A national purchasing body for public hospitals will tender for small self-driving carriers. They take medicines, linen and samples between wards and stores, so that nurses need not push trolleys. Each is a low indoor mobile robot with a flat top, on which a hospital fixes its own cabinet or shelf.

The robots share corridors, lifts and ramps with patients and visitors. They must find their own way, stop for people, and notice beds and tables that overhang. Staff must be able to push a stopped robot aside, even when it is switched off. Floors are dry and smooth. Bids are compared by purchase price and upkeep, so wearing parts should be obtainable on the open market.

| Need | Target or limit |
|---|---|
| Quantity | 600 a year |
| Price, without cabinet | at most €22,000 |
| Payload | 100 kg, its centre within 150 mm of the middle lengthwise and up to 500 mm above the floor |
| Length x width x height | at most 1,000 x 650 x 400 mm |
| Turning round on the spot | within 1.2 m |
| Own mass | at most 80 kg |
| Speed on the level, loaded | at least 1.3 m/s |
| Ramps | up to 5% |
| Door and lift sills | up to 15 mm, at travelling speed |
| Protective stop | within 1.2 m |
| Work on one charge | 10 hours, with 12 km of travel |
| Person leaning on the top | 300 N by hand |
| Protection, safety | IP20; ISO 3691-4 |
| Cabinet fixing | four M10 threads, 410 x 624 mm apart |
| Existing charging posts | two contacts at the middle of the front, 88 and 141 mm above the floor |
| Access to battery and electronics | 10 minutes with hand tools, cabinet off |

**Design reasoning**

## What corridors, ramps and sills ask

I size the running gear for 170 kg: 100 kg of payload and 70 kg of robot. On a 5% ramp the pull is 83 N for the slope, 33 N for rolling (0.02) and 68 N for 0.4 m/s², together 185 N.

A sill is the worst blow. I allow 3,000 N at each wheel-arm pivot and 1,500 N at each drive wheel. Both are estimates to be tested.

## Turning in 1.2 m without losing grip

| Layout | Result |
|---|---|
| Steered front wheel, fixed axle 100 mm from the tail | an 890 x 580 body with 60 mm round corners sweeps a radius of 825 mm, so it needs 1.65 m |
| Two drive wheels and four casters on a rigid frame | a front caster on a 15 mm sill lifts the drive axle by 7.5 mm |
| Sprung drive wheels, preset to 330 N for the loaded stop | workable, but they take about half of an empty 70 kg robot's weight off its casters, and the springs need setting |
| Drive wheel and front caster on a rocking arm, each side | chosen: the floor shares out the load |

The axle lies 38 mm behind the middle. The front corners then sweep a radius of 542 mm, or 1.08 m across. Each arm rocks ±5°; a 15 mm sill under one of its wheels tilts it by about 3°.

## Where the arms pivot

A pivot midway between axle and front swivel would lie 133 mm ahead of the robot's middle. A payload 150 mm ahead would then lift the tail in a stop. I put the pivots 182 mm ahead, so that this payload still presses on the rear casters. Even in a stop at 1.35 m/s² on the level these keep about 120 N.

The price is grip: with trailing casters, a drive wheel gets only 84/304 = 28% of its pivot's load. A 60 x 60 x 95 mm steel block, 2.7 kg, therefore hangs behind each axle, where it loads the wheel by 1.4 times its weight. With the payload 150 mm behind the middle the two wheels bear about 376 N. At a friction of 0.6 that passes 226 N of pull, against the 185 N asked on the ramp.

## Drive, brake and stop

| | Needed | Given |
|---|---|---|
| Torque at each wheel | 185/2 x 0.0625 = 5.8 N m | 0.68 x 15 x 74% = 7.5 N m; 18 N m peak |
| Motor speed at 1.3 m/s | 199 x 15 = 2,985 rpm | 3,500 rpm |
| Holding on 5% | 83/2 x 0.0625 = 2.6 N m | 0.25 x 15 = 3.75 N m |

Brushed 24 V motors with worm gearboxes are bought complete with brake and encoder. They serve the price, though the worm wastes energy. Two 6004 bearings carry each wheel, so the gearbox bears little but torque.

Nothing on board weighs the load, so loaded or empty a stop must suit a load far back. A ramp of 1.35 m/s² from 1.5 m/s, with 0.1 s of reaction, would take 0.15 + 0.83 = 0.98 m, but the tyres would have to pass 170 x 1.35 - 33 = 196 N. This force acts 150 mm below the pivots, so it tips the arms forward and takes 196 x 150/304 = 97 N off the drive wheels. With the load's centre 50 mm behind the middle, a friction of 0.6 then passes an estimated 210 N, which is too thin a margin for a stop that protects people; with the load further back it passes less.

The controller therefore ramps down at 1 m/s² from at most 1.3 m/s, which takes 0.13 + 0.85 = 0.98 m. The tyres then pass 170 x 1 - 33 = 137 N, under the controller's limit of 145 N; with the load furthest back they can pass an estimated 165 N. Down a 5% ramp that limit leaves (145 + 33 - 83)/170 = 0.56 m/s², so the speed there is 0.9 m/s and the stop takes 0.09 + 0.72 = 0.81 m.

## A low battery and a top that bears a hand

A 170 mm battery standing on the deck would, with its 18 mm plug and the covers, bring the top to about 410 mm. I drop it through the deck into a tub, and the robot is 352 mm high.

The cabinet's load goes through four steel mounts into posts and rails of 25 x 25 x 2 mm tube. Between the rails the top spans 385 x 599 mm. A 3 mm ABS cover alone would sink onto the safety controller. A 3 mm aluminium plate beneath it is 30 times as stiff: under 300 N, its openings left out, it sinks 0.0155 x 300 x 385²/177,000 = 3.9 mm, and the controller lies 18.5 mm below. In aluminium it weighs about 2 kg; steel would weigh about 6. Beyond the plate's edge a leaning person would tip a loose cover and fall: 300 N on the rim at one end, 120 mm outside the plate, make 36 N m, against 8.3 N m from the cover's own weight of about 25.5 N. Eight M4 screws, sunk flush with the top, therefore hold cover and plate to the rails. If the cover stays stiff, those at the far end need to hold only 300 x 120/637 = 57 N; how far the ABS bends is to be tested. The rails' 2 mm walls are thin for threads that are often used, so each screw has a steel bush.

## Seeing all round

Two 270° safety scanners hang in opposite corners and look out through a slot between skirts and cover, 191 mm above the floor. One scanner in front would leave the rear blind when the robot spins. A depth camera looks ahead for overhanging beds and tables. Four ultrasonic transducers in the front skirt notice glass, which light passes through. A second depth camera looks behind, as one alone would leave the robot blind to a table when it backs away from a charging post. Each sees 27° upward, so an edge 750 mm high stays in view until it is (750 - 281)/tan 27° = 920 mm off, while a stop takes 980 mm; higher edges leave the view sooner and have to be remembered. The robot turns only where the two have just seen free space, but a table that is pushed over its side after that goes unnoticed. Cameras in its low sides would miss a table top that hangs close over a turning corner.

## Pieces and how they are made

| Pieces | Material | Process, and what it asks |
|---|---|---|
| Deck, lugs, ribs, brackets | steel S235, 2 to 5 mm; inner lug 12 mm | laser-cut, some bent; tabs and slots locate the welded plates |
| Posts, rails | S235 tube | sawn, welded in a jig |
| Load mounts | S235 bar | faced and tapped after welding, so that all four are level |
| Cover bushes | S235 bar | turned, welded into the rails, then faced flush and tapped |
| Wheel arms | S235, 10 mm | laser-cut; bearing seat bored after welding |
| Tub, trays, top plate | aluminium 5052-H32 | laser-cut; tub and trays bent |
| Top cover, skirts, corner covers | ABS | vacuum-formed; draft of 1° to 3°, round edges |
| Wheel shaft, pivot pin | steel C45 | turned |
| Hub; bearing housing | 11SMnPb30; aluminium 6061-T6 | turned |
| Light diffusers | polycarbonate | extruded profile, mitred |
| Mains inlet box; charging contacts | galvanised DX51D; brass C260 | laser-cut; the box is bent, the contacts nickel-plated |

At 600 a year, injection moulds for panels up to 890 mm long would weigh on the price. Forming moulds cost far less, and one serves both front and rear skirts. Their 7 mm holes for M5 screws let the plastic shrink and swell. The top cover's sunk heads hold it fast, but 10 K of warming then costs the ABS only about 1.5 MPa.

## Power and cables

The battery holds 960 Wh. Standing loads of 66 W, both cameras among them, take 660 Wh in 10 hours. Travel takes 33.4 N x 12 km = 111 Wh at the tyres, or 185 Wh at an assumed 60% efficiency. That leaves 115 Wh, of which 48 Wh is the reserve at switch-off. At the same efficiency a start takes 170 x 1.3²/2/0.6 = 239 J, and a metre uphill 83/0.6 = 139 J more than on the level. The other 67 Wh therefore suffice for 600 starts (40 Wh) and 700 m uphill (27 Wh), but only while the battery is new: below 893 Wh, 93% of its capacity, the 12 km alone eat into the reserve. A larger pack has to be chosen, or the buyer asked to allow a charge during the day.

The battery's positive lead, of 10 mm², runs through an isolator with a red knob to a busbar with four breakers. A stop cuts the drives and the cabinet's 10 A supply, but not the computer. Motor and encoder leads leave the arms near the pivots in slack bends and pass the frame in separate strain reliefs.

A switch behind a corner cover lifts both brakes, on a fuse ahead of the on/off relay, so it works with the robot off. Without a battery, or with the isolator open, the brakes' own levers remain. They lie behind top cover and side skirt, out of the staff's reach; a pull that works them from outside is not in the model yet.

## Assembly and service

1. Weld the frame; face the mounts and the cover's bushes, ream and tap the pivots, then coat it.
2. Screw on tub and charger. Build each arm on the bench with drive, wheel and caster, lift it into its fork and drive the pivot pin from outside.
3. Fit trays, electronics, harness, scanners and cameras, then skirts and corner covers.
4. Lower the battery in, clamp it, and screw down top plate and cover.

Plate and cover lift off once their screws are out; two more free the battery clamp. With plate and cover off, an arm comes down whole once the side skirt, one pin and two plugs are out and its leads are free.

## Check against the brief

| Target | Verdict |
|---|---|
| 600 a year | forming, laser cutting and turning suit it |
| €22,000 | not costed; formed covers, the shared skirt mould and brushed worm drives serve it |
| 100 kg, centre within limits | balance met by calculation: about 120 N stay on the rear casters; the strength of deck, lugs and arms has to be worked out |
| Size | met: 890 x 580 x 352 mm, of 1,000 x 650 x 400 mm |
| Turning | met: 1.08 m |
| 80 kg | met by estimate: the pieces add up to about 70 kg, over my own goal of 62.5 kg |
| Speed | to be measured with full load: it is set to 1.3 m/s, loaded or empty, which leaves no margin |
| 5% ramp | met by calculation |
| 15 mm sill | to be tested; a start from rest against a sill is not assured |
| Stop in 1.2 m | met by calculation: 0.98 m; grip to be tested |
| 10 hours, 12 km | met by calculation only with a new battery and a cabinet that draws no power, for up to 600 starts and 700 m uphill; more of them use up the reserve |
| Pushing aside when off | release switch provided; the force is to be tested, as the worm gears must turn backwards; missed without battery power until the levers can be worked from outside |
| 300 N on the top | met over the plate: about 4 mm; to be tested beyond its edge, where screws keep the cover from tipping but the ABS bends |
| Overhanging beds and tables | ahead and behind: to be tested; beside: missed, as no camera looks there; how to notice a table that is pushed over a side has to be worked out |
| IP20 | missed as drawn: a 12.5 mm ball passes the 24 mm scanner slot; a barrier between skirt flanges and cover has to be added, and the tub's 20 mm ports and the gaps above its end brackets closed |
| ISO 3691-4 | missed as drawn: the model has a stop socket but no emergency-stop button; buttons must be added, or the buyer asked to require them on each cabinet; the rest is to be tested |
| Finding its own way | scanners, encoders and computer are drawn; the software has to be supplied and tested |
| M10 pattern, charging contacts | met: 410 x 624 mm; 88 and 141 mm high |
| 10-minute access | to be tested |
| Open-market spares | met for bearings, keys, casters and rail-mounted breakers; not shown for the drive wheels, whose tyres wear and whose five-hole fit a second maker has to match; missed for battery, gearmotors, scanners and safety controller, which tie the buyer to their suppliers; for battery and gearmotors, which wear, a second maker with the same fit, plugs and data has to be found and approved |

Weak spots that remain:

- More than about 66 kg on the front mounts alone sets the chassis down on its buffers; the load limits have to be marked on the top.
- The buttons shade the last 4° of one scanner's sweep, which the other covers.
- Someone who stands on the top presses it down by an estimated 12 mm; it is made for leaning, and needs a sign against standing.

## Not yet fit to share a corridor with patients

The model that follows has nothing that sees a table over its sides, and one maker each for battery and gearmotors. Both hold up its release, as do the other misses above and the tests of grip, cameras and safety.

design.py (build123d, millimetres) builds the pieces and their assembly, and ends with product, the parts list, where each made piece names the folder of its shop programs. Its other words: bodies: what moves as one, the first standing still; joins: how the copies of a body hold; joints: a tree, each at 0 in the pose drawn; holds_by: the pair that keeps a setting, or hand, or load; stops: copies that meet at the end of a range; couples: gears, screws, belts and cables; rolls: how it runs on the floor; cables: drawn only; order: each copy with the way it comes from, and how far; show: about six seconds of the product at work; along: threaded on before the wire is fixed; carries: the load of its use; yearly: how many are made in a year; spec: the ratings, loads, sizes and flows of such a product; drives: what moves each axis; tools: tool points with their payload; unit: two parts of one bought reducer or screw. Part 1 of 4:

FILE: design.py
"""+x is its left, -y its front; the origin is on the floor under the middle of the body."""

from functools import cache
from itertools import accumulate
from math import atan2, copysign, cos, degrees, radians, sin, sqrt, tan

from build123d import *


LENGTH, WIDTH, HEIGHT = 890, 580, 352
PAYLOAD = 100  # kg
LEANING = 300  # N, a person's hand on the top cover

# Running gear
TRACK, WHEEL_D, WHEEL_W = 445, 125, 32
AXLE_Y, AXLE_Z = 38, WHEEL_D / 2
CASTER_X, FRONT_SWIVEL_Y, REAR_SWIVEL_Y, TRAIL, SEAT_Z = 203, -304, 308, 38, 156.5
# The chassis stands on the unsprung pivots and the rear casters. So far forward, its rear stays down in a stop; weights behind the drive wheels give these their grip.
PIVOT_Y, PIVOT_Z, SWING = AXLE_Y - 220, 150, 5
RATIO = 15

# Top cover
WALL, DRAFT = 3, 3
SLOPE = tan(radians(DRAFT))
RIM_Z, RIM_R, COVER_DRAFT = 210, 60, 1  # it shrinks away from its hollow mould, and needs little draft
SHOULDER_Z, SHOULDER_R = 316, 7  # wall and shoulder leave the scanners room for levelling, and for the shell's scatter and play
COVE_R, COVE_FOOT, COVE_RISE = 28, 12, 2
PLATFORM_Z, PLATFORM_EDGE, PLATFORM_R = HEIGHT - 1, 6, 6  # below the load mounts, so that no load bears on the cover
MOUNT_X, MOUNT_Y, MOUNT_OPENING, OPENING_R = 205, 312, 35, 4
PANEL_OPENINGS = [(146, -277, 78, 38), (169, -135, 38, 66)]  # x, y, width, length
CAMERA_Z, EYE_X, EYE = 281, 39, (44, 31, 12)

# Skirts, corner covers and light band
SKIRT_X, SKIRT_Y, CORNER_CUT = 280, 435, 72
SIDE_HALF, END_HALF = SKIRT_Y - CORNER_CUT, SKIRT_X - CORNER_CUT
SIDE_BELLY, END_BELLY = 188, 102  # half lengths between the caster arches
HEM_Z, ARCH_Z, LEDGE_Z, FLANGE_Z = 56, 144, 179, 240
LEDGE_DEPTH, MITRE_DEPTH, RETURN_DEPTH = 52, 48, 28
LEDGE_R, ROOT_R, ARCH_R, LIP_R = 9, 4, 55, 5
SKIRT_SCREW_Z, SIDE_SCREWS, END_SCREWS = 230, (-275, -125, 125, 275), (-135, -55, 55, 135)
SKIRT_HOLE, SKIRT_WASHER = 7, (15, 5.3, 1.2)  # room for the panels to shrink and swell
BUMPER_D, BUMPER_H, BUMPER_Z, END_BUMPER_X = 20, 6, 95, 70
SONAR_X, SONAR_Z, SONAR_PITCH, SONAR_D, HOLDER = 135, 160, 26, 14, (50, 20, 6)
CONTACT_ZS, CONTACT, CONTACT_SCREW_X, CONTACT_STUD, BLOCK = (88, 141), (33, 25, 4), 29, 4, (96, 32, 6)
BLOCK_SCREW_X, BLOCK_SINK = 41, 9  # two ISO 10642 screws hold each contact's block behind the skirt
CORNER_R, CORNER_Z, CORNER_BACK, CORNER_GAP = 52, 141, 46, 2
BAND_DEPTH, BAND_W, TAPE, LEAD_HOLE, STRIP, STRIP_PLUG = 28, 38, 1, 8, (26, 1.5), 12
BAND = [(-19, 0), (-15, 0), (-15, 1), (-13.5, 2), (15, 2), (15, 0), (19, 0), (19, 2), (16, 3.2), (-14, 3.2), (-19, 1.5)]  # its top is 5.5 under the scan plane
MAGNET_D, MAGNET_T, MAGNET_SPOTS = 12, 3, [(-24, -32), (24, -32), (0, -6)]
PEG_D, PEG_GRIP, PEG_PLAY, PEG_SPOTS = 8, 2, 0.4, [(-36, -14), (36, -14)]

# Scanners: their axes are the origins of the four corner frames, whose Y runs out along the diagonal.
SCANNER_INSET = 48
SCANNER_W, SCANNER_BACK, SCANNER_R = 102, 49, 46
SCAN_Z = 191
HOOD_Z = SCAN_Z - 36
SCANNER_Z, SCANNER_TOP = HOOD_Z + 63, HOOD_Z + 152
CHEEK_Y, CHEEK_Z, CHEEK_H, CHEEK_SLOT = -30, 268, 48, 17  # the screw that the scanner pitches about, and how far the slots lie from it
WING_X, WING_SCREW_X, WING_PITCH, WING_HOLE, BRACKET_FOOT, BRACKET_TAB_X = 78, 68, 24, 6.5, 44, 34
JACK_LENGTH, ROLL_JACKS, PITCH_JACK = 10, [(-43, -39), (43, -39)], (8, 226)  # levelling screws: x, y under the scanner; x, z behind it
SCANNER_HOLE_ZS = (CHEEK_Z - CHEEK_SLOT, CHEEK_Z)

# Frame
SHEET, THICK_SHEET, PLATE, THICK_PLATE = 2, 2.5, 3, 4
DECK_Z = 214
DECK_TOP = DECK_Z + THICK_SHEET
DECK_X, DECK_Y, DECK_CHAMFER = SKIRT_X - LEDGE_DEPTH - WALL, SKIRT_Y - LEDGE_DEPTH - WALL, 60
CORNER_EDGE = (DECK_X + DECK_Y - DECK_CHAMFER - SKIRT_X - SKIRT_Y + 2 * SCANNER_INSET) / sqrt(2)  # the deck's edge in a corner frame
TUBE, TUBE_WALL, TUBE_R, VENT, ACCESS = 25, 2, 3, 4.5, 8.5
POST_EDGE = (MOUNT_X + MOUNT_Y + TUBE - 2 * TUBE_R - SKIRT_X - SKIRT_Y + 2 * SCANNER_INSET) / sqrt(2) + TUBE_R  # a corner post's, likewise
TAB, TAB_PLAY, CORNER_TAB_X = 12, 0.2, 24  # flat pieces find their places by tabs in slots; the tubes stand in the welding jig
TOP_PLATE_Z, TOP_PLATE_MARGIN = PLATFORM_Z - WALL - PLATE, 5  # its cut-outs stay behind the cover's openings, whatever the play of both
HAND_SLOT, HAND_SLOT_Y = (100, 30), 245
COVER_BUSH, COVER_SCREW_YS, COVER_SCREW_XS = (10, 4, 10), (-220, 220), (60, -60)  # outside, thread, length: a rail's wall alone is thin for a thread that is often used
COVER_SCREWS = [(s * MOUNT_X, y) for s in (1, -1) for y in COVER_SCREW_YS] + [(x, s * MOUNT_Y) for s in (-1, 1) for x in COVER_SCREW_XS]
RAIL_Z = TOP_PLATE_Z - TUBE / 2
POST_LENGTH = RAIL_Z - TUBE / 2 - DECK_TOP
MOUNT, MOUNT_H, MOUNT_THREAD, MOUNT_CONE = 30, HEIGHT - RAIL_Z + TUBE / 2, 10, 14  # M10 top-module mount
SEAT, SEAT_H, SEAT_MOUTH, STEM_THREAD, STEM_LENGTH = 30, 22, 13, 12, 20
CASTER_POST_LENGTH, CASTER_POST_WALL = DECK_Z - SEAT_Z - SEAT_H, 3
GUSSET, GUSSET_TAB = (65, 33), 40
CASTER_RIB, CASTER_RIB_TABS, ROOT_GAP = (50, 12), (GUSSET_TAB, 145), 0.5  # its depth at the caster seat and at the skirt stay; the weld fills the gap over the seat
SHELF_Z, CORNER_PLATE_W = LEDGE_Z - WALL - MAGNET_T, 88
BUTTON_XS, BUTTON_Y, BUTTON_Z, BUTTON_HOLE = (-29, 1), -10, 198, 22.3  # IEC 60947-5-1 push buttons
BUTTON_SCREWS = [(x, CORNER_EDGE - 9) for x in BUTTON_XS]
RELEASE_Z, RELEASE_THREAD, RELEASE_DEPTH = 152, 16, 32  # IEC 60947-5-1 selector switch, behind the front corner cover
ISOLATOR_X, ISOLATOR_Z, ISOLATOR_D, ISOLATOR_H, ISOLATOR_SCREW = -16, 220, 42, 36, 20
POLE_X, POLE_RISE, POLE_BOSS, POLE_THREAD, POLE_LENGTH = 10, 10, (14, 7), 6, 16  # its two studs stand high enough over the deck for lug, cap and socket wrench
POLE_LUG_T, POLE_BARREL, CAP_WALL = 2, (8, 10, 26), 1.5  # a lug's barrel: across, and from and to where above the stud
INLET_Y, INLET_Z, INLET, INLET_DEPTH, INLET_SCREW_X = 10, 151, (27.5, 20), 18, 20  # IEC 60320 C14 cut-out
EARTH_SPOT, EARTH_STUD = (-15, -26), 4
BOX_X, BOX_Y, BOX_STANDOFF, BOX_SCREWS = 28, -35, (7.1, 35), [(-17, -15), (17, -15)]  # round the inlet's terminals
BOX_Z = SHELF_Z - BOX_STANDOFF[1] - SHEET
GLAND_X, GLAND_Z, GLAND_THREAD = 4, 157, 12
MAINS_D, MAINS_HOLE, MAINS_UP_Y, MAINS_DOWN = 6, 13, -82, (55, -1)  # the mains lead rises through the deck behind its gland, and drops into the tub
SOCKET_H, LATCH_H = 6, 6
PANEL_Z = PLATFORM_Z - SOCKET_H - LATCH_H + SHEET  # the latches and the antenna's thread end level with the platform, under the load
PANEL_SCREW_Z, PANEL_SCREW_PITCH = PANEL_Z - 11, 50
PANEL_FLANGE, PANEL_RELIEF = 20, 8
D_HOLE, D_SCREW, D_PITCH, ANTENNA_X = 24, (9.5, 12), 28, -30  # D-size chassis sockets; RP-SMA
CLEAR = {3: 3.4, 4: 4.5, 5: 5.5, 6: 6.6, 8: 9}
CLINCH = {3: (4.2, 6.3, 1.5), 4: (5.4, 7.9, 2), 5: (6.4, 8.7, 2), 6: (8.7, 11, 4)}  # shank, body, height

# Tub
TUB_X, TUB_Y, TUB_Z, TUB_FLANGE = 92, 372, 60, 24
TUB_SCREWS = [(s * (TUB_X + 14), y) for s in (1, -1) for y in (-345, -220, -100, 100, 220, 345)]
TUB_PORT_Y, TUB_PORT_Z, TUB_PORT = -326, 79, 20
END_Y, END_ZS, END_LEG_Y = SKIRT_Y - WALL - BLOCK[2], (62, 160), 346
END_SCREW_Y, END_SCREW_ZS = 359, (75, 96)
GROMMET_HOLE, GROMMET_BORE = 36, 30
DECK_GROMMETS = [(140, 12), (-140, 12), (65, -325), (-65, -325)]
TUB_GROMMET_AT, TUB_GROMMET = (-352, 178), (20, 14)  # y, z; hole, bore: for the release switch's leads
TUB_VENT_Z = 165

# Bogie
ARM_X, ARM_T, ARM_TOP = 196, 10, SEAT_Z + SEAT_H
ARM_IN, ARM_OUT = ARM_X - ARM_T / 2, ARM_X + ARM_T / 2
NOSE_H, NOSE_LAND = 40, 5  # nose and seat are deep enough for a 20 sill at full speed and load; the seat is wider inboard, for the weld
WEIGHT, WEIGHT_H, WEIGHT_Y, WEIGHT_SCREW_PITCH, TAIL_H = 60, 95, 168, 30, 40  # a length of square bar on each arm's tail
WEIGHT_Z = HEM_Z + WEIGHT_H / 2
PIN_D, PIN_PLAY, PIN_THREAD, PIN_TAIL, PIN_AF, PIN_HEAD, PIN_RELIEF = 16, 0.06, 10, 13, 22, 7, (7.7, 3)
SLEEVE_D, SLEEVE_LENGTH, EDGE = 32, 30, 0.5
BUSH_D, BUSH_LENGTH, BUSH_FLANGE_D, BUSH_FLANGE = 20, 16, 24, 2
LUG_T, INNER_LUG_T, LUG_R, LUG_W, SIDE_PLAY, HEAD_GAP = 5, 12, 18, 80, 0.4, 1
LUG_EAR_Z, LUG_LEAD, LUG_LEAD_ANGLE = 198, 1.5, 20
LUG_GAP = SLEEVE_LENGTH + 2 * (BUSH_FLANGE + SIDE_PLAY)
PIN_LENGTH = LUG_GAP + LUG_T + HEAD_GAP  # to the shoulder, which seats on the tapped inner lug
BUFFER_D, BUFFER_STUD = 20, 10
BUFFERS = {"Nose buffer": (10, -74), "Buffer": (25, 109)}  # height, and how far behind the pivot
RIB_XS, RIB_Z, RIB_TABS = (TUB_X + TUB_FLANGE + 2, DECK_X - 2), 186, (172, 200)  # ribs, braces and stays bridge the arms
BRACE_Y, RIB_Y, STAY_Y = PIVOT_Y - (LUG_W + THICK_PLATE) / 2, PIVOT_Y + (LUG_W + THICK_PLATE) / 2, 124
LEADS = {"Motor": (144, 190, 7.5, 16), "Encoder": (128, 170, 5, 11)}  # where a lead passes the rib: station, height, its diameter, the hole
BUSHING_FLANGE, BUSHING_TAIL = 4, 5

# Drive: stations along the axle are distances from the robot's middle. Beside the wheel it clears the floor by 22, the body by 56
GEARBOX_X, GEARBOX_W, WORM_OFFSET = 137, 58, 30
GEARBOX_PCD, PILOT_D, PILOT_H, OUTPUT_D = 65, 55, 2, 14  # output face of a size 030 worm gearbox
GEARBOX_FACE = GEARBOX_X + GEARBOX_W / 2
MOTOR_D, MOTOR_Y, MOTOR_LENGTH, BRAKE_D, BRAKE_LENGTH, ENCODER_D, ENCODER_LENGTH = 76, -55, 135, 62, 28, 50, 20
BEARING_BORE, BEARING_D, BEARING_W, INNER_RING_D = 20, 42, 12, 27  # 6004, sealed
BEARING_XS = (173, 189)
HOUSING_D, SPIGOT_D, LIP_D, LIP = 78, 50, 37, 2
HUB_X = BEARING_XS[1] + BEARING_W
CIRCLIP_T, GROOVE_D, GROOVE_W = 1.75, 44.5, 1.85  # DIN 472, 42
SHAFT_XS, COLLAR_D, PRESS, SLIP = (112, 231), 26, 0.01, 0.02
KEYS = {"gearbox": (138, OUTPUT_D, 5, 30, 3), "hub": (217, BEARING_BORE, 6, 18, 3.5)}  # DIN 6885: station, shaft, size, length, depth
HUB_FLANGE_D, HUB_FLANGE_XS, HUB_D, HUB_END = 72, (206, 214), 40, 232
HUB_NOSE_D = 25  # abutment of a sealed 6004
WHEEL_PCD, WHEEL_SCREWS, WHEEL_THREAD, WHEEL_WEB, RIM_D, DISH_D = 56, 5, 5, 16, 90, 76
RING_D, RING_T, END_WASHER = 74, 3, (30, 8.4, 3)
END_THREAD, END_THREAD_DEPTH, END_DRILL, END_DRILL_DEPTH, DRILL_POINT = 8, 19, 6.8, 24, 2
CASTER_CORE_D, CASTER_AXLE, FORK_GAP, FORK_T, CROWN_D = 98, 8, 37, 3, 62

# Electrics
TRAY_RISE, TRAY_FOOT = 12, 20
TRAY_TOP = DECK_TOP + TRAY_RISE + SHEET
FRONT_TRAY_Y, FRONT_TRAY, FRONT_TRAY_SCREW_Y = -152, (336, 280), 125  # span between the feet, width
# Four pillars carry the front tray's middle, so that it rings at about 95 Hz, clear of the motors' 58; they stand on either side of the top-hat rail, between the units.
PILLARS, PILLAR_AF, PILLAR_STUD = [(50, -FRONT_TRAY_SCREW_Y), (-50, -FRONT_TRAY_SCREW_Y), (15, 0), (-50, 0)], 8, 8
SIDE_TRAY_AT, SIDE_TRAY, SIDE_TRAY_SCREW_X = (143, 160), (214, 94), 20
DIN_Y, DIN_LENGTH, DIN_W, DIN_H, DIN_SCREWS = -215, 326, 35, 7.5, (-140, 0, 140)  # EN 60715 top-hat rail
BREAKERS = ["Main breaker", "Charger breaker", "Branch breaker", "Module breaker"]
DIN_MODULES = {**dict.fromkeys(BREAKERS, (18, 80, 70, 1)), "Contactor": (42, 70, 76, 3), "Relay": (14, 80, 62, 2),
               "Fuse terminal": (21, 70, 56, 3), "Brake relay": (21, 80, 62, 2), "Terminal block": (28, 60, 44, 2), "Safety controller": (70, 100, 96, 7),
               "End clamp": (6, 46, 30, 0)}  # width, length, height, terminals in a row
DIN_ROW = ["End clamp", *BREAKERS, *["Contactor"] * 2, "Fuse terminal", "Relay", "Brake relay", "Terminal block", "Safety controller", "End clamp"]
DIN_XS = [DIN_LENGTH / 2 - 2 - end + DIN_MODULES[name][0] / 2 for name, end in zip(DIN_ROW, accumulate(DIN_MODULES[name][0] for name in DIN_ROW))]
TERMINAL_D, TERMINAL_DEPTH = 6, 3
UNITS = {  # size of the case, and the pitch of its four screws
    "Motor controller": ((140, 90, 32), (152, 70)), "Computer": ((115, 110, 50), (127, 90)), "Converter": ((90, 160, 55), (60, 172)),
    "Brake resistor": ((80, 22, 16), (92, 12)), "Router": ((88, 56, 28), (60, 68)), "Charger": ((130, 220, 70), (100, 180))}
TRAY_UNITS, EAR, EAR_T = ("Motor controller", "Computer", "Brake resistor", "Converter", "Router"), 6, 2
FRONT_UNITS = {"Motor controller": (65, -90), "Computer": (-90, -80), "Brake resistor": (85, -156)}
CHARGER_Y, ROUTER_Y, BOARD_Y = -190, 62, -40
BOARD, BOARD_PITCH, STANDOFF = (86, 116, 1.6), (76, 106), 8
BOARD_PLUGS = {name: (side * 35, 40 - 16 * k) for side, names in (
    (1, ("supply", "relay", "CAN", "USB", "light 1", "light 2")), (-1, ("light 3", "light 4", "button", "sonar 1", "sonar 2"))) for k, name in enumerate(names)}
PLUG_PITCH, CONTROLLER_PLUGS = 10, 15
REAR_CAMERA_PLUG = (15, 42, 8)  # on top of the computer: x, y, height
CHARGER_GLAND_Z, CHARGER_GLANDS = 34, [(30, 1), (30, -1), (-30, -1), (50, -1), (-50, -1), (0, -1)]  # mains, two docking inputs, two battery leads, signal
BOARD_Z = TRAY_TOP - SHEET + STANDOFF
BATTERY_Y, BATTERY, BATTERY_PLAY = 145, (172, 260, 170), 1
BATTERY_TOP = TUB_Z + SHEET + BATTERY[2]
BATTERY_PLUG, BATTERY_GRIP = (55, 65), (100, 70, 32)
STRAP_W, STRAP_SPAN, PAD, PAD_Y, PAD_GAP = 40, 268, (40, 30, 6), 110, 5.5  # the pads are 8 thick and squeezed by 30%; drawn nearly as fitted
STRAP_RISE = BATTERY_TOP + PAD_GAP - DECK_TOP
CAMERA, CAMERA_Y, CAMERA_RISER_Y, CAMERA_SCREW_X = (150, 30, 40), -417, -370, 22
SPEAKER_AT, SPEAKER_PITCH, SPEAKER_FRAME, SPEAKER_H = (-66, 351), 32, 3, 18  # beside the rear camera's bracket
SADDLE_BASE, SADDLE, SADDLE_WALL, SADDLE_Z = 19, (26, 20), 2, 195
TUB_SADDLE_YS = (-280, -80, 60, 170, 280)
DECK_SADDLES = [(s * MOUNT_X, y, 0) for s in (1, -1) for y in (70, 210)] + [(x, -307, 90) for x in (-115, 0, 115)]  # x, y, turn
RAIL_SADDLES = [(s * MOUNT_X, y, 0) for s in (1, -1) for y in (50, 210)] + [(x, s * MOUNT_Y, 90) for s in (-1, 1) for x in (-40, 30)]

CAMERA_FOOT = CAMERA_Z - CAMERA[2] / 2
CAMERA_SCREWS = [(s * CAMERA_SCREW_X, CAMERA_RISER_Y + 18) for s in (1, -1)]
STRAP_SCREWS = [(0, BATTERY_Y + s * (STRAP_SPAN / 2 + 11)) for s in (1, -1)]
BUFFER_SPOTS = [(s * ARM_X, PIVOT_Y + reach) for _, reach in BUFFERS.values() for s in (1, -1)]

UP, DOWN, LEFT, RIGHT, AHEAD, BEHIND = (0, 0, 1), (0, 0, -1), (1, 0, 0), (-1, 0, 0), (0, -1, 0), (0, 1, 0)
SIDES = {"left": 1, "right": -1}
ON_BASE, HANGING = (Align.CENTER, Align.CENTER, Align.MIN), (Align.CENTER, Align.CENTER, Align.MAX)


# ---------------------------------------------------------------- frames and outlines


def facing(point, normal):
    return Plane(point, z_dir=normal).location


def on_axle(side, station, y=AXLE_Y, z=AXLE_Z):
    """Z points outboard, X up."""
    return Plane((side * station, y, z), UP, (side, 0, 0)).location


def upright(x, y=0, z=0):
    """X points to the rear, Y up."""
    return Plane((x, y, z), BEHIND, LEFT).location


def skirt_frame(k):
    """0 front, 1 left, 2 rear, 3 right: X runs along the skirt, Y up from the floor, Z out of its face."""
    return Rot(0, 0, 90 * k) * Plane.XZ.offset((SKIRT_Y, SKIRT_X)[k % 2]).location


def corner_frame(sx, sy):
    return Pos(sx * (SKIRT_X - SCANNER_INSET), sy * (SKIRT_Y - SCANNER_INSET)) * Rot(0, 0, -sx * (90 - 45 * sy))


def grid(dx, dy, x=0, y=0):
    return [(x + sx * dx / 2, y + sy * dy / 2) for sx in (1, -1) for sy in (1, -1)]


def ring_of(diameter, count, start=0):
    return [(diameter / 2 * cos(radians(start + 360 * k / count)), diameter / 2 * sin(radians(start + 360 * k / count))) for k in range(count)]


def plan(places):
    return [(at.position.X, at.position.Y) for at in places]


def rounded(points):
    """A face through (u, v) or (u, v, radius) corners."""
    with BuildSketch() as outline:
        Polygon(*[p[:2] for p in points], align=None)
        for p in points:
            if len(p) > 2:
                fillet(outline.vertices().sort_by_distance((*p[:2], 0))[0], p[2])
    face = outline.sketch.face()
    return face if face.normal_at().Z > 0 else -face


def inset_corners(points, inset):
    """A run of walls moved to its left; the radii follow."""
    way = [(Vector(*b[:2]) - Vector(*a[:2])).normalized() for a, b in zip(points, points[1:])]
    moved = []
    for p, a, b in zip(points, way[:1] + way, way + way[-1:]):
        at = Vector(*p[:2]) + Vector(-a.Y - b.Y, a.X + b.X) * (inset / (1 + a.dot(b)))
        moved.append((at.X, at.Y, *(r - inset * (1 if a.cross(b).Z > 0 else -1) for r in p[2:])))
    return moved


def bent(points, t):
    """The section of a sheet that lies to the left of a run of corners, bent at an inner radius of one thickness."""
    turns = [(Vector(*b) - Vector(*a)).cross(Vector(*c) - Vector(*b)).Z for a, b, c in zip(points, points[1:], points[2:])]
    run = [points[0], *((*p, 2 * t if turn > 0 else t) for p, turn in zip(points[1:], turns)), points[-1]]
    return rounded(run + inset_corners(run, t)[::-1])


def hat(span, rise, foot=TRAY_FOOT):
    x = span / 2
    return bent([(-x - foot, 0), (SHEET - x, 0), (SHEET - x, rise), (x - SHEET, rise), (x - SHEET, 0), (x + foot, 0)], SHEET)


def turned(points):
    """A half section of (diameter, z) or (diameter, z, radius) corners, to revolve about Z."""
    return Plane.XZ * rounded([(p[0] / 2, *p[1:]) for p in points])


def tabbed(points, tabs):
    """A flat piece's outline, whose top edge runs from its last corner to its first, with tabs that go into the deck."""
    z = points[0][1]
    top = z + THICK_SHEET - TAB_PLAY
    return rounded(points + [corner for u in sorted(tabs, reverse=True) for corner in ((u + TAB / 2, z), (u + TAB / 2, top), (u - TAB / 2, top), (u - TAB / 2, z))])


def circles(*groups):
    """A sketch of holes: (diameter, centres) for each size."""
    with BuildSketch() as holes:
        for diameter, centres in groups:
            with Locations(*centres):
                Circle(diameter / 2)
    return holes.sketch


# ---------------------------------------------------------------- covers


@cache
def cover_body(inset, foot):
    """The top cover as a solid: drafted walls, a shoulder, and a cove that rises to the platform."""
    x, y, slope = WIDTH / 2 - RIM_R, LENGTH / 2 - RIM_R, tan(radians(COVER_DRAFT))
    wall = inset_corners([(RIM_R + (RIM_Z - foot) * slope, foot), (RIM_R - (SHOULDER_Z - RIM_Z) * slope, SHOULDER_Z, SHOULDER_R),
                          (COVE_FOOT, SHOULDER_Z + COVE_RISE, COVE_R), (PLATFORM_EDGE, PLATFORM_Z, PLATFORM_R), (0, PLATFORM_Z)], inset)
    profile = rounded([(0, wall[0][1]), *wall])
    with BuildPart() as body:
        extrude(Plane.XZ * Pos(x, 0) * profile, y, dir=BEHIND)
        extrude(Plane.YZ * Pos(y, 0) * profile, x, dir=LEFT)
        revolve(Pos(x, y) * (Plane.XZ * profile), Axis((x, y, 0), UP), 90)
        with Locations((0, 0, wall[0][1])):
            Box(x, y, wall[-1][1] - wall[0][1], align=Align.MIN)
        mirror(about=Plane.YZ)
        mirror(about=Plane.XZ)
    return body.part


def make_top_cover():
    with BuildPart() as cover:
        add(cover_body(0, RIM_Z))
        add(cover_body(WALL, RIM_Z - 5), mode=Mode.SUBTRACT)
        with BuildSketch(Plane.XY.offset(PLATFORM_Z)):
            with GridLocations(2 * MOUNT_X, 2 * MOUNT_Y, 2, 2):
                RectangleRounded(MOUNT_OPENING, MOUNT_OPENING, OPENING_R)
            for x, y, width, length in PANEL_OPENINGS:
                with Locations((x, y)):
                    RectangleRounded(width, length, OPENING_R)
        extrude(amount=-2 * WALL, mode=Mode.SUBTRACT)
        for way in (1, -1):  # camera windows, front and rear
            with BuildSketch(Plane.XZ.offset(way * LENGTH / 2)):
                with Locations((-EYE_X, CAMERA_Z), (EYE_X, CAMERA_Z)):
                    RectangleRounded(*EYE)
            extrude(amount=-4 * WALL * way, mode=Mode.SUBTRACT)
        with Locations(*[(x, y, PLATFORM_Z) for x, y in COVER_SCREWS]):
            CounterSinkHole(CLEAR[4] / 2, BLOCK_SINK / 2, counter_sink_angle=90)
    return cover.part


@cache
def skirt_body(half, belly, inset):
    """A skirt as a solid, before trimming: face, ledge, set-back flange and two caster arches."""
    over = 15
    deep, end = LEDGE_DEPTH + over, half + over
    wall = inset_corners([(FLANGE_Z + over, -LEDGE_DEPTH), (LEDGE_Z + LEDGE_DEPTH * SLOPE, -LEDGE_DEPTH, ROOT_R), (LEDGE_Z, 0, LEDGE_R), (HEM_Z - over, 0)], inset)
    x, z = belly - inset, ARCH_Z + inset
    with BuildPart() as body:
        extrude(Plane.YZ * rounded([(HEM_Z - over, -deep), (FLANGE_Z + over, -deep), *wall]), end, dir=LEFT)
        arch = rounded([(x, 0), (end + over, 0), (end + over, z), (x, z, ARCH_R + inset)])
        extrude(-arch, deep + 1, taper=DRAFT, mode=Mode.SUBTRACT)
        lip = body.faces().sort_by(Axis.Z)[-1].edges().filter_by(lambda e: HEM_Z - over + 1 < e.center().Y < z + 1 and e.center().X > x - 1)
        fillet(lip, LIP_R - inset)
        mirror(about=Plane.YZ)
    return body.part


LEDGE = Plane((0, LEDGE_Z + BAND_DEPTH * SLOPE, -BAND_DEPTH), LEFT, (0, 1, SLOPE))  # under the light band; its Y points inward


def skirt(half, belly, screws):
    back = LEDGE_DEPTH + WALL + 1
    end = [(half - WALL, 1), (half - WALL, -WALL), (half - MITRE_DEPTH, -MITRE_DEPTH), (half - back + 1, -MITRE_DEPTH), (half - back + 1, -back)]
    with BuildPart() as panel:
        add(skirt_body(half, belly, 0))
        add(skirt_body(half, belly, WALL), mode=Mode.SUBTRACT)
        with BuildSketch(Plane.XZ.offset(-HEM_Z)):  # the ledge is mitred; face and flange end square
            add(rounded(end + [(-x, z) for x, z in end[::-1]]))
        extrude(amount=HEM_Z - FLANGE_Z, mode=Mode.INTERSECT)
        with Locations((0, 0, -RETURN_DEPTH)):  # the arch returns stop short of the casters
            Box(2 * half, (ARCH_Z + LEDGE_Z) / 2, back, align=(Align.CENTER, Align.MIN, Align.MAX), mode=Mode.SUBTRACT)
        extrude(circles((SKIRT_HOLE, [(x, SKIRT_SCREW_Z) for x in screws])), -back, mode=Mode.SUBTRACT)
        with Locations(LEDGE):  # for the light strip's lead
            Hole(LEAD_HOLE / 2, 2 * WALL)
    return panel.part


def make_side_skirt():
    return skirt(SIDE_HALF, SIDE_BELLY, SIDE_SCREWS)


def make_rear_skirt():
    return skirt(END_HALF, END_BELLY, END_SCREWS)


SONAR_EYES = [(s * SONAR_X + way * SONAR_PITCH / 2, SONAR_Z) for s in (1, -1) for way in (1, -1)]
CONTACT_SCREWS = [(s * CONTACT_SCREW_X, z) for z in CONTACT_ZS for s in (1, -1)]
BLOCK_SCREWS = [(s * BLOCK_SCREW_X, z) for z in CONTACT_ZS for s in (1, -1)]
SONAR_HOLE, CONTACT_WINDOW = SONAR_D + 0.5, (CONTACT[0] + 2, CONTACT[1] + 2, CONTACT[2] + 1)


def make_front_skirt():
    with BuildPart() as panel:
        add(make_rear_skirt())
        with BuildSketch():
            add(circles((SONAR_HOLE, SONAR_EYES), (CLEAR[4], CONTACT_SCREWS)))
            with Locations(*[(0, z) for z in CONTACT_ZS]):
                RectangleRounded(*CONTACT_WINDOW)
        extrude(amount=-WALL - 1, mode=Mode.SUBTRACT)
    return panel.part


@cache
def corner_body(inset):
    """A corner cover as a solid, before trimming, in its corner frame."""
    over = 10
    run, tip = CORNER_CUT, (SCANNER_INSET + over * SLOPE - inset) * sqrt(2)
    back = -CORNER_BACK - 2 * over
    with BuildPart() as body:
        outline = rounded([(0, tip, CORNER_R - inset), (-run, tip - run, over), (-run, back, over), (run, back, over), (run, tip - run, over)])
        extrude(Pos(0, 0, CORNER_Z - over) * outline, LEDGE_Z - inset - CORNER_Z + over, taper=DRAFT)
        fillet(body.faces().sort_by(Axis.Z)[-1].edges(), LEDGE_R - 2 - inset)
    return body.part


def make_corner_cover():
    with BuildPart() as cover:
        add(corner_body(0))
        add(corner_body(WALL), mode=Mode.SUBTRACT)
        with Locations((0, -CORNER_BACK, CORNER_Z)):
            Box(CORNER_CUT * sqrt(2) - 2 * CORNER_GAP, 2 * CORNER_R, LEDGE_Z, align=(Align.CENTER, Align.MIN, Align.MIN), mode=Mode.INTERSECT)
    return cover.part


PEG_PROFILE = [(PEG_D - 2, 0), (PEG_D, 1), (PEG_D, PEG_GRIP + MAGNET_T)]


def make_cover_peg():
    """Two of them drop into the shelf's holes, so that a corner cover neither skews nor slides; it is lifted by their grip, and pulled off."""
    with BuildPart() as peg:
        revolve(turned([(0, 0), *PEG_PROFILE, (0, PEG_GRIP + MAGNET_T)]), Axis.Z)
    return peg.part


def band_half(half):
    return half - BAND_DEPTH - 1


def diffuser(half):
    """An extruded opal channel along X, mitred to the skirt's ends."""
    end = band_half(half)
    with BuildPart() as profile:
        extrude(Plane.YZ * rounded(BAND), half, both=True)
        with BuildSketch():
            Polygon((-end - 20, -20), (end + 20, -20), (end - 20, 20), (20 - end, 20), align=None)
        extrude(amount=10, mode=Mode.INTERSECT)
    return profile.part


def make_side_diffuser():
    return diffuser(SIDE_HALF)


def make_end_diffuser():
    return diffuser(END_HALF)


def make_sonar_holder():
    with BuildPart() as holder:
        with BuildSketch():
            RectangleRounded(*HOLDER[:2], 4)
            with GridLocations(SONAR_PITCH, 0, 2, 1):
                Circle(SONAR_D / 2 + 0.1, mode=Mode.SUBTRACT)
        extrude(amount=HOLDER[2])
    return holder.part


def make_contact():
    with BuildPart() as pad:
        with BuildSketch():
            RectangleRounded(*CONTACT)
            Circle(CONTACT_STUD / 2, mode=Mode.SUBTRACT)  # for a flush clinch stud
        extrude(amount=WALL)
    return pad.part


def make_contact_block():
    """It is screwed to the end bracket, and stays there with its lead when the skirt comes off."""
    with BuildPart() as block:
        with BuildSketch():
            RectangleRounded(*BLOCK[:2], 4)
            with GridLocations(CONTACT_SCREW_X, 0, 3, 1):
                Circle(CLEAR[4] / 2, mode=Mode.SUBTRACT)
        extrude(amount=BLOCK[2])
        with Locations((BLOCK_SCREW_X, 0, BLOCK[2]), (-BLOCK_SCREW_X, 0, BLOCK[2])):
            CounterSinkHole(CLEAR[4] / 2, BLOCK_SINK / 2, counter_sink_angle=90)
    return block.part


# ---------------------------------------------------------------- frame

SCANNER_CORNERS, BUTTON_CORNER, CHARGE_CORNER = [corner_frame(1, -1), corner_frame(-1, 1)], corner_frame(-1, -1), corner_frame(1, 1)
FRONT_TRAY_AT = Pos(0, FRONT_TRAY_Y, DECK_TOP)
SIDE_TRAYS_AT = [Pos(s * SIDE_TRAY_AT[0], SIDE_TRAY_AT[1], DECK_TOP) for s in (1, -1)]
FRONT_TRAY_FEET = grid(FRONT_TRAY[0] + TRAY_FOOT + 2, 2 * FRONT_TRAY_SCREW_Y)
SIDE_TRAY_FEET = grid(2 * SIDE_TRAY_SCREW_X, SIDE_TRAY[0] + TRAY_FOOT + 2)
TRAY_SCREWS = plan([FRONT_TRAY_AT * Pos(p) for p in FRONT_TRAY_FEET] + [at * Pos(p) for at in SIDE_TRAYS_AT for p in SIDE_TRAY_FEET])
PILLAR_SPOTS = plan([FRONT_TRAY_AT * Pos(p) for p in PILLARS])
JACK_SPOTS = plan([at * Pos(p) for at in SCANNER_CORNERS for p in ROLL_JACKS])
BUTTON_FEET = plan([BUTTON_CORNER * Pos(p) for p in BUTTON_SCREWS])
CAMERAS_AT = [Location(), Rot(0, 0, 180)]  # one looks ahead, one behind
CAMERA_FEET = plan([at * Pos(p) for at in CAMERAS_AT for p in CAMERA_SCREWS])
DECK_NUTS = TRAY_SCREWS + CAMERA_FEET + STRAP_SCREWS + BUTTON_FEET + JACK_SPOTS + PILLAR_SPOTS
MAINS_SPOTS = plan([CHARGE_CORNER * Pos(GLAND_X, MAINS_UP_Y), Pos(MAINS_DOWN)])
# Where the plates under the deck stand; X runs along each
BRIDGES = {name: [Pos(0, y) * Rot(0, 0, turn) for turn in (0, 180)] for name, y in (("Lug brace", BRACE_Y), ("Pivot rib", RIB_Y), ("Skirt stay", STAY_Y))}
GUSSETS, CASTER_RIBS = ([Pos(s * CASTER_X, REAR_SWIVEL_Y) * Rot(0, 0, turn) * Pos(TUBE / 2, 0) for s, turn in zip((1, -1), turns)] for turns in ((180, 0), (-90, -90)))
SCANNER_EAR = [(22, CORNER_EDGE - 1), (22, CORNER_EDGE), (38, -31, 3), (52, -31, 5), (52, -48, 8), (44, -61), (40, -61)]  # under each levelling screw
SPEAKER_SCREWS = grid(SPEAKER_PITCH, SPEAKER_PITCH, *SPEAKER_AT)


def make_deck():
    """The main plate, with four flanges that take the skirts."""
    t = THICK_SHEET
    x, y, cut = DECK_X - 2 * t, DECK_Y - 2 * t, DECK_CHAMFER - 4 * t
    with BuildPart() as deck:
        with BuildSketch(Plane.XY.offset(DECK_Z)):
            Rectangle(2 * x, 2 * y)
            chamfer(vertices(), cut)
            for at in SCANNER_CORNERS:
                for s in (1, -1):
                    add(at * rounded([(s * u, *rest) for u, *rest in SCANNER_EAR]))
            with Locations(*[at * Pos(CORNER_TAB_X, CORNER_EDGE) for at in (BUTTON_CORNER, CHARGE_CORNER)]):
                Rectangle(TAB, 2 * (PLATE - TAB_PLAY))
            with Locations(*[at * Pos(u, 0) for places in BRIDGES.values() for at in places for u in RIB_TABS],
                           *[at * Pos(s * BRACKET_TAB_X, POST_EDGE + THICK_PLATE / 2) for at in SCANNER_CORNERS for s in (1, -1)]):
                Rectangle(TAB + TAB_PLAY, THICK_PLATE + TAB_PLAY, mode=Mode.SUBTRACT)
            with Locations(*[at * Pos(GUSSET_TAB, 0) for at in GUSSETS], *[at * Pos(u, 0) for at in CASTER_RIBS for u in CASTER_RIB_TABS]):
                Rectangle(TAB + TAB_PLAY, THICK_SHEET + TAB_PLAY, mode=Mode.SUBTRACT)
            with Locations((0, BATTERY_Y)):
                RectangleRounded(BATTERY[0] + 2 * BATTERY_PLAY, BATTERY[1] + 2 * BATTERY_PLAY, 4, mode=Mode.SUBTRACT)
            with Locations(*grid(0, 120, 0, FRONT_TRAY_Y)[:2]):  # air from the charger
                RectangleRounded(150, 90, 12, mode=Mode.SUBTRACT)
            grille = [SPEAKER_AT, *((SPEAKER_AT[0] + u, SPEAKER_AT[1] + v) for u, v in ring_of(22, 6))]
            add(circles((CLINCH[5][0], DECK_NUTS + TUB_SCREWS), (CLINCH[6][0], BUFFER_SPOTS), (GROMMET_HOLE, DECK_GROMMETS), (7, grille),
                        (CLINCH[3][0], SPEAKER_SCREWS), (MAINS_HOLE, MAINS_SPOTS)), mode=Mode.SUBTRACT)
        extrude(amount=t)
        for k in range(4):
            reach, half, screws = ((DECK_Y, END_HALF, END_SCREWS), (DECK_X, SIDE_HALF, SIDE_SCREWS))[k % 2]
            flange = bent([(reach - 3 * t, DECK_Z), (reach, DECK_Z), (reach, FLANGE_Z + 2)], t)
            extrude(Rot(0, 0, 90 * k - 90) * (Plane.XZ * flange), half - LEDGE_DEPTH - WALL, both=True)
            nuts = Pos(0, 0, -LEDGE_DEPTH) * circles((CLINCH[5][0], [(u, SKIRT_SCREW_Z) for u in screws]))
            extrude(skirt_frame(k) * nuts, -WALL - t - 1, mode=Mode.SUBTRACT)
    return deck.part


def tube_radius(wall):
    return TUBE_R * wall / TUBE_WALL


def tube(length, holes, outer=0, wall=TUBE_WALL, seats=()):
    """Square tube along Z, with cross holes along X at (y, z); in the outer wall they let a screw's head through. Seats for cover bushes lie in its +Y wall."""
    with BuildPart() as member:
        with BuildSketch():
            RectangleRounded(TUBE, TUBE, tube_radius(wall))
            RectangleRounded(TUBE - 2 * wall, TUBE - 2 * wall, tube_radius(wall) - wall, mode=Mode.SUBTRACT)
        extrude(amount=length / 2, both=True)
        if holes:
            extrude(Plane.YZ * circles((VENT, holes)), TUBE, both=True, mode=Mode.SUBTRACT)
        if outer:
            extrude(Plane.YZ * circles((ACCESS, holes)), outer * TUBE, mode=Mode.SUBTRACT)
        if seats:
            extrude(Plane.XZ * circles((COVER_BUSH[0] + TAB_PLAY, [(0, z) for z in seats])), -TUBE, mode=Mode.SUBTRACT)
    return member.part


# The connector plates' screw holes also vent the rails for welding.
SIDE_RAIL_LENGTH, CROSS_RAIL_LENGTH = 2 * MOUNT_Y - MOUNT, 2 * MOUNT_X - MOUNT
POST_HOLES = [(0, 0)]
CROSS_RAIL_HOLES = [(PANEL_SCREW_Z - RAIL_Z, PANEL_OPENINGS[0][0] + s * PANEL_SCREW_PITCH / 2) for s in (1, -1)]
SIDE_RAIL_HOLES = [(PANEL_SCREW_Z - RAIL_Z, -PANEL_OPENINGS[1][1] + s * PANEL_SCREW_PITCH / 2) for s in (1, -1)]


def make_post():
    return tube(POST_LENGTH, POST_HOLES)


def make_caster_post():
    return tube(CASTER_POST_LENGTH, [], wall=CASTER_POST_WALL)


def make_side_rail():
    return tube(SIDE_RAIL_LENGTH, SIDE_RAIL_HOLES, 1, seats=COVER_SCREW_YS)


def make_cross_rail():
    return tube(CROSS_RAIL_LENGTH, CROSS_RAIL_HOLES, -1, seats=COVER_SCREW_XS)


def make_cover_bush():
    """A thread for one of the cover's screws, welded into a rail's upper wall."""
    return ring(*COVER_BUSH)


def make_top_plate():
    """It lies on the four rails and carries the cover's platform, so that whoever leans or sits there presses on no unit. The mounts locate it, and with the cover's screws out it lifts off by hand."""
    stop, application = [(x, y, width + 2 * TOP_PLATE_MARGIN, length + 2 * TOP_PLATE_MARGIN) for x, y, width, length in PANEL_OPENINGS]
    with BuildPart() as plate:
        with BuildSketch():
            Rectangle(2 * MOUNT_X + TUBE, 2 * MOUNT_Y + TUBE)
            with GridLocations(2 * MOUNT_X, 2 * MOUNT_Y, 2, 2):  # round the mounts and their welds
                Rectangle(MOUNT_OPENING, MOUNT_OPENING, mode=Mode.SUBTRACT)
            with Locations((stop[0], stop[1] + stop[3] / 2)):  # open to the front edge, which leaves no thin web beside the mount
                Rectangle(stop[2], stop[3] + TUBE, align=(Align.CENTER, Align.MAX), mode=Mode.SUBTRACT)
            with Locations(application[:2]):
                Rectangle(*application[2:], mode=Mode.SUBTRACT)
            fillet(vertices(), OPENING_R)
            with GridLocations(0, 2 * HAND_SLOT_Y, 1, 2):
                SlotOverall(*HAND_SLOT, mode=Mode.SUBTRACT)
            add(circles((CLEAR[4], COVER_SCREWS)), mode=Mode.SUBTRACT)
        extrude(amount=PLATE)
    return plate.part


def tapped_block(size, height, thread, mouth, land=0):
    with BuildPart() as block:
        with Locations((-land / 2, 0)):
            Box(size + land, size, height, align=HANGING)
        CounterSinkHole(thread / 2, mouth / 2, counter_sink_angle=90)
    return block.part


def make_load_mount():
    return tapped_block(MOUNT, MOUNT_H, MOUNT_THREAD, MOUNT_CONE)


def make_caster_seat():
    return tapped_block(SEAT, SEAT_H, STEM_THREAD, SEAT_MOUTH)


def make_nose_seat():
    return tapped_block(SEAT, NOSE_H, STEM_THREAD, SEAT_MOUTH, NOSE_LAND)


def make_gusset():
    x, y = GUSSET
    with BuildPart() as gusset:
        extrude(tabbed([(5, 0), (0, -5), (0, -y), (6, -y), (x, -6), (x, 0)], [GUSSET_TAB]), THICK_SHEET)
    return gusset.part


def make_caster_rib():
    """Ties a rear caster's seat and post to the deck and the skirt stay ahead, and so takes the blow of a sill."""
    deep, shallow = CASTER_RIB
    end, ledge, step = REAR_SWIVEL_Y - TUBE / 2 - STAY_Y - THICK_PLATE / 2, (SEAT - TUBE) / 2, ROOT_GAP - CASTER_POST_LENGTH
    with BuildPart() as rib:
        extrude(tabbed([(5, 0), (0, -5), (0, step), (ledge, step), (ledge, -deep), (ledge + 6, -deep), (end, -shallow), (end, 0)], CASTER_RIB_TABS), THICK_SHEET)
    return rib.part


def pivot_lug(thickness, bore):
    """Its ears go into rib and brace, which set the width of the fork. Its upper face looks at the bogie, and is bevelled to lead it in."""
    top, shoulder, ear, x = DECK_Z - PIVOT_Z, RIB_Z - PIVOT_Z, LUG_EAR_Z - PIVOT_Z, LUG_W / 2
    tip, run = x + THICK_PLATE - TAB_PLAY, LUG_LEAD / tan(radians(LUG_LEAD_ANGLE))
    half = [(LUG_R, -LUG_R, 14), (x, shoulder), (x, ear - TAB / 2), (tip, ear - TAB / 2), (tip, ear + TAB / 2), (x, ear + TAB / 2), (x, top)]
    with BuildPart() as plate:
        with BuildSketch():
            add(rounded(half + [(-u, *rest) for u, *rest in half[::-1]]))
            Circle(bore / 2, mode=Mode.SUBTRACT)
        extrude(amount=thickness)
        extrude(Plane.YZ * rounded([(-LUG_R, thickness - LUG_LEAD), (run - LUG_R, thickness), (-LUG_R, thickness)]), x, both=True, mode=Mode.SUBTRACT)
    return plate.part


def make_outer_lug():
    return pivot_lug(LUG_T, PIN_D)


def make_inner_lug():
    return pivot_lug(INNER_LUG_T, PIN_THREAD)


def lug_slots():
    with BuildSketch() as slots:
        for way, thickness in ((1, LUG_T), (-1, INNER_LUG_T)):
            with Locations((ARM_X + way * (LUG_GAP + thickness) / 2, LUG_EAR_Z)):
                Rectangle(thickness + TAB_PLAY, TAB + TAB_PLAY)
    return slots.sketch


def stay_leg():
    """The outer part of a rib or stay: it reaches over the arm and down behind a side skirt, to take a knock there."""
    outer, neck, toe = RIB_XS[1], ARM_OUT + 4, SKIRT_X - WALL - BUMPER_H
    return [(neck, RIB_Z, 3), (neck, RIB_Z - 28, 20), (toe - 16, BUMPER_Z - 15, 5), (toe, BUMPER_Z - 15, 3), (toe, BUMPER_Z + 15, 5), (outer, RIB_Z - 12, 12), (outer, DECK_Z)]


def make_pivot_rib():
    """Braces a pair of lugs from behind. The gearmotor's leads are laid into its two keyholes with their plugs on."""
    inner, hem, step = RIB_XS[0], LEADS["Encoder"][1] - 10, LEADS["Motor"][0] + 15
    with BuildPart() as rib:
        with BuildSketch():
            add(tabbed([(inner, DECK_Z), (inner, hem, 3), (step, hem, 3), (step, RIB_Z, 4), *stay_leg()], RIB_TABS))
            add(lug_slots(), mode=Mode.SUBTRACT)
            for x, z, lead, hole in LEADS.values():
                with Locations((x, z)):
                    Circle(hole / 2, mode=Mode.SUBTRACT)
                    Rectangle(lead + 0.5, z - hem, align=(Align.CENTER, Align.MAX), mode=Mode.SUBTRACT)
        extrude(amount=THICK_PLATE)
    return rib.part


def make_lug_brace():
    inner, outer = ARM_X - LUG_GAP / 2 - INNER_LUG_T - 8, RIB_XS[1]
    with BuildPart() as brace:
        with BuildSketch():
            add(tabbed([(inner, DECK_Z), (inner, RIB_Z, 4), (outer, RIB_Z, 4), (outer, DECK_Z)], RIB_TABS))
            add(lug_slots(), mode=Mode.SUBTRACT)
        extrude(amount=THICK_PLATE)
    return brace.part


def make_skirt_stay():
    inner = RIB_XS[0]
    with BuildPart() as stay:
        extrude(tabbed([(inner, DECK_Z), (inner, DECK_Z - 8), (inner + 40, RIB_Z), *stay_leg()], RIB_TABS), THICK_PLATE)
    return stay.part


def corner_wall(y, z=0):
    """A face that looks out of a corner; its X runs against the corner frame's."""
    return Plane((0, y, z), RIGHT, BEHIND)


CORNER_PLATE, BUTTON_FACE = corner_wall(CORNER_EDGE + PLATE), corner_wall(BUTTON_Y)
INLET_TAB, RELEASE_TAB = corner_wall(INLET_Y, INLET_Z), corner_wall(INLET_Y, RELEASE_Z)
BUTTON_SPOTS = [(-x, BUTTON_Z) for x in BUTTON_XS]
ISOLATOR_SCREWS = grid(2 * ISOLATOR_SCREW, 2 * ISOLATOR_SCREW, -ISOLATOR_X, ISOLATOR_Z)
INLET_SCREWS = [(-INLET_SCREW_X, 0), (INLET_SCREW_X, 0)]

def corner_plate(top):
    """A wall that hangs on a tab of the deck, a shelf for the corner cover's magnets and pegs, and a lip behind that cover."""
    with BuildPart() as plate:
        section = bent([(INLET_Y, BOX_Z), (INLET_Y, SHELF_Z), (CORNER_EDGE + PLATE, SHELF_Z), (CORNER_EDGE + PLATE, top)], PLATE)
        extrude(Plane.YZ * section, CORNER_PLATE_W / 2, both=True)
        with Locations((CORNER_TAB_X, CORNER_EDGE, DECK_TOP + TAB_PLAY / 2)):
            Box(TAB + TAB_PLAY, 3 * PLATE, PLATE, align=HANGING, mode=Mode.SUBTRACT)
        extrude(Plane.XY.offset(SHELF_Z) * circles((PEG_D + PEG_PLAY, PEG_SPOTS)), -PLATE, mode=Mode.SUBTRACT)
    return plate.part


def make_button_plate():
    """Closes the front right corner; the buttons' leads and plugs pass through it, and its lip holds the brake release switch."""
    with BuildPart() as plate:
        add(corner_plate(DECK_TOP))
        extrude(CORNER_PLATE * circles((BUTTON_HOLE, BUTTON_SPOTS)), -PLATE, mode=Mode.SUBTRACT)
        extrude(RELEASE_TAB * circles((RELEASE_THREAD + 0.2, [(0, 0)])), -PLATE, mode=Mode.SUBTRACT)
    return plate.part


def make_button_bracket():
    """Holds both buttons out over the corner cover, within a finger's length of the top cover's rim."""
    margin, top = 15, DECK_TOP + SHEET
    with BuildPart() as bracket:
        section = bent([(BUTTON_Y, BUTTON_Z - margin), (BUTTON_Y, top), (BUTTON_SCREWS[0][1] - 8, top)], SHEET)
        extrude(Plane.YZ.offset(BUTTON_XS[0] - margin) * section, BUTTON_XS[1] - BUTTON_XS[0] + 2 * margin)
        extrude(BUTTON_FACE * circles((BUTTON_HOLE, BUTTON_SPOTS)), -SHEET, mode=Mode.SUBTRACT)
        extrude(circles((CLEAR[5], BUTTON_SCREWS)), top, mode=Mode.SUBTRACT)
    return bracket.part


def make_charge_plate():
    """Closes the rear left corner: the battery isolator stands out over the shelf, the charging inlet lies under it."""
    with BuildPart() as plate:
        add(corner_plate(ISOLATOR_Z + 30))
        with BuildSketch(CORNER_PLATE):
            with Locations((-ISOLATOR_X, ISOLATOR_Z + POLE_RISE)):
                SlotCenterToCenter(2 * POLE_X, POLE_BOSS[0] + 1)
            add(circles((CLINCH[4][0], ISOLATOR_SCREWS)))
        extrude(amount=-PLATE, mode=Mode.SUBTRACT)
        with BuildSketch(INLET_TAB):
            RectangleRounded(*INLET, 2)
            add(circles((CLINCH[3][0], INLET_SCREWS)))
        extrude(amount=-PLATE, mode=Mode.SUBTRACT)
        extrude(Plane.XY.offset(SHELF_Z) * circles((EARTH_STUD, [EARTH_SPOT]), (BOX_STANDOFF[0], BOX_SCREWS)), -PLATE, mode=Mode.SUBTRACT)
    return plate.part


def make_inlet_box():
    """Floor, sides and back of the room that holds the mains terminals and the earth stud; the charge plate is its lid and its front."""
    front, top, bend = INLET_Y - PLATE - TAB_PLAY, SHELF_Z - PLATE - TAB_PLAY, 2 * SHEET
    with BuildPart() as box:
        extrude(Plane.XZ.offset(-front) * bent([(-BOX_X, top), (-BOX_X, BOX_Z), (BOX_X, BOX_Z), (BOX_X, top)], SHEET), front - BOX_Y - bend)
        extrude(Plane.YZ * bent([(BOX_Y, top), (BOX_Y, BOX_Z), (BOX_Y + 2 * bend, BOX_Z)], SHEET), BOX_X - bend, both=True)
        extrude(Plane.YZ * rounded([(front - PLATE, top), (front, top - PLATE), (front, top)]), BOX_X, both=True, mode=Mode.SUBTRACT)  # clears the plate's bend
        extrude(corner_wall(BOX_Y) * circles((GLAND_THREAD + 0.3, [(-GLAND_X, GLAND_Z)])), SHEET, mode=Mode.SUBTRACT)
        extrude(circles((CLEAR[4], BOX_SCREWS)), BOX_Z + SHEET, mode=Mode.SUBTRACT)
    return box.part


def make_tub():
    """The channel under the deck that carries battery and charger."""
    x, edge, under = TUB_X, TUB_X + TUB_FLANGE, DECK_Z - SHEET
    with BuildPart() as tub:
        extrude(Plane.XZ * bent([(-edge, under), (-x, under), (-x, TUB_Z), (x, TUB_Z), (x, under), (edge, under)], SHEET), TUB_Y, both=True)
        with BuildSketch(Plane.YZ):
            with Locations((TUB_PORT_Y, TUB_PORT_Z), (-TUB_PORT_Y, TUB_PORT_Z)):
                RectangleRounded(TUB_PORT, TUB_PORT, 1.5)
            add(circles((CLINCH[5][0], [(s * END_SCREW_Y, z) for s in (1, -1) for z in END_SCREW_ZS])))
            with Locations((CHARGER_Y + 30, TUB_VENT_Z)), GridLocations(16, 0, 8, 1):  # vents
                SlotOverall(50, 8, rotation=90)
        extrude(amount=edge, both=True, mode=Mode.SUBTRACT)
        extrude(Plane.YZ * circles((TUB_GROMMET[0], [TUB_GROMMET_AT])), -edge, mode=Mode.SUBTRACT)
        extrude(circles((CLEAR[5], TUB_SCREWS), (CLEAR[4], grid(*UNITS["Charger"][1], 0, CHARGER_Y))), DECK_Z, mode=Mode.SUBTRACT)
    return tub.part


def make_end_bracket():
    """Closes an end of the tub; the front one carries the docking contacts."""
    x = TUB_X + SHEET
    with BuildPart() as bracket:
        extrude(Pos(0, 0, END_ZS[0]) * bent([(-x, -END_LEG_Y), (-x, -END_Y), (x, -END_Y), (x, -END_LEG_Y)], SHEET), END_ZS[1] - END_ZS[0])
        extrude(Plane.YZ * circles((CLEAR[5], [(-END_SCREW_Y, z) for z in END_SCREW_ZS])), x, both=True, mode=Mode.SUBTRACT)
        extrude(Plane.XZ * circles((CLINCH[4][0], CONTACT_SCREWS + BLOCK_SCREWS), (18, [(0, z) for z in CONTACT_ZS])), END_Y, mode=Mode.SUBTRACT)
    return bracket.part


BRACKET_FACE = POST_EDGE + THICK_PLATE
WING_SCREWS = grid(2 * WING_SCREW_X, WING_PITCH, 0, CHEEK_Z)
BRACKET_THREAD, BRACKET_HOLES = 5, [*WING_SCREWS, (-PITCH_JACK[0], PITCH_JACK[1])]


def make_scanner_bracket():
    """A plate on the deck, welded to a corner post, with two tapped wings that reach over the skirts' flanges."""
    low, high, tab = CHEEK_Z - CHEEK_H / 2, CHEEK_Z + CHEEK_H / 2, DECK_Z + TAB_PLAY
    half = [(BRACKET_TAB_X - TAB / 2, DECK_TOP), (BRACKET_TAB_X - TAB / 2, tab), (BRACKET_TAB_X + TAB / 2, tab), (BRACKET_TAB_X + TAB / 2, DECK_TOP), (BRACKET_FOOT, DECK_TOP),
            (BRACKET_FOOT, low, 3), (WING_X, low, 3), (WING_X, high, 3), (SCANNER_W / 2, high, 3), (BRACKET_TAB_X, high - 16, 5)]
    with BuildPart() as bracket:
        with BuildSketch():
            add(rounded(half + [(-u, *rest) for u, *rest in half[::-1]]))
            add(circles((BRACKET_THREAD, BRACKET_HOLES)), mode=Mode.SUBTRACT)
        extrude(amount=THICK_PLATE)
    return bracket.part


def make_scanner_cheek():
    """It is screwed flat to the scanner's side first; its wide holes then take up the scanner's width and its roll. Turned over, it serves the other side."""
    x = SCANNER_W / 2
    with BuildPart() as cheek:
        extrude(bent([(x, CHEEK_Y + 10), (x, BRACKET_FACE), (WING_X, BRACKET_FACE)], PLATE), CHEEK_H / 2, both=True)
        with BuildSketch(Plane.YZ.offset(x)), Locations((CHEEK_Y, 0)):
            Circle(CLEAR[5] / 2)
            with GridLocations(0, 2 * CHEEK_SLOT, 1, 2):
                SlotOverall(CLEAR[5] + 2, CLEAR[5])
        extrude(amount=PLATE, mode=Mode.SUBTRACT)
        extrude(Plane.XZ * circles((WING_HOLE, [(WING_SCREW_X, s * WING_PITCH / 2) for s in (1, -1)])), -BRACKET_FACE, mode=Mode.SUBTRACT)
    return cheek.part


def make_camera_bracket():
    with BuildPart() as bracket:
        section = bent([(CAMERA_Y - 11, CAMERA_FOOT - SHEET), (CAMERA_RISER_Y, CAMERA_FOOT - SHEET), (CAMERA_RISER_Y, DECK_TOP), (CAMERA_RISER_Y + 28, DECK_TOP)], SHEET)
        extrude(Plane.YZ * section, CAMERA_SCREW_X + 13, both=True)
        extrude(circles((CLEAR[5], CAMERA_SCREWS), (CLEAR[4], [(s * CAMERA_SCREW_X, CAMERA_Y) for s in (1, -1)])), CAMERA_FOOT, mode=Mode.SUBTRACT)
    return bracket.part


# A connector plate has its origin under the middle of its opening; its rail lies toward -Y.
PANELS_AT = [Pos(*PANEL_OPENINGS[0][:2], PANEL_Z), Pos(*PANEL_OPENINGS[1][:2], PANEL_Z) * Rot(0, 0, 90)]
PANEL_REACH = (MOUNT_Y - TUBE / 2 + PANEL_OPENINGS[0][1], MOUNT_X - TUBE / 2 - PANEL_OPENINGS[1][0])
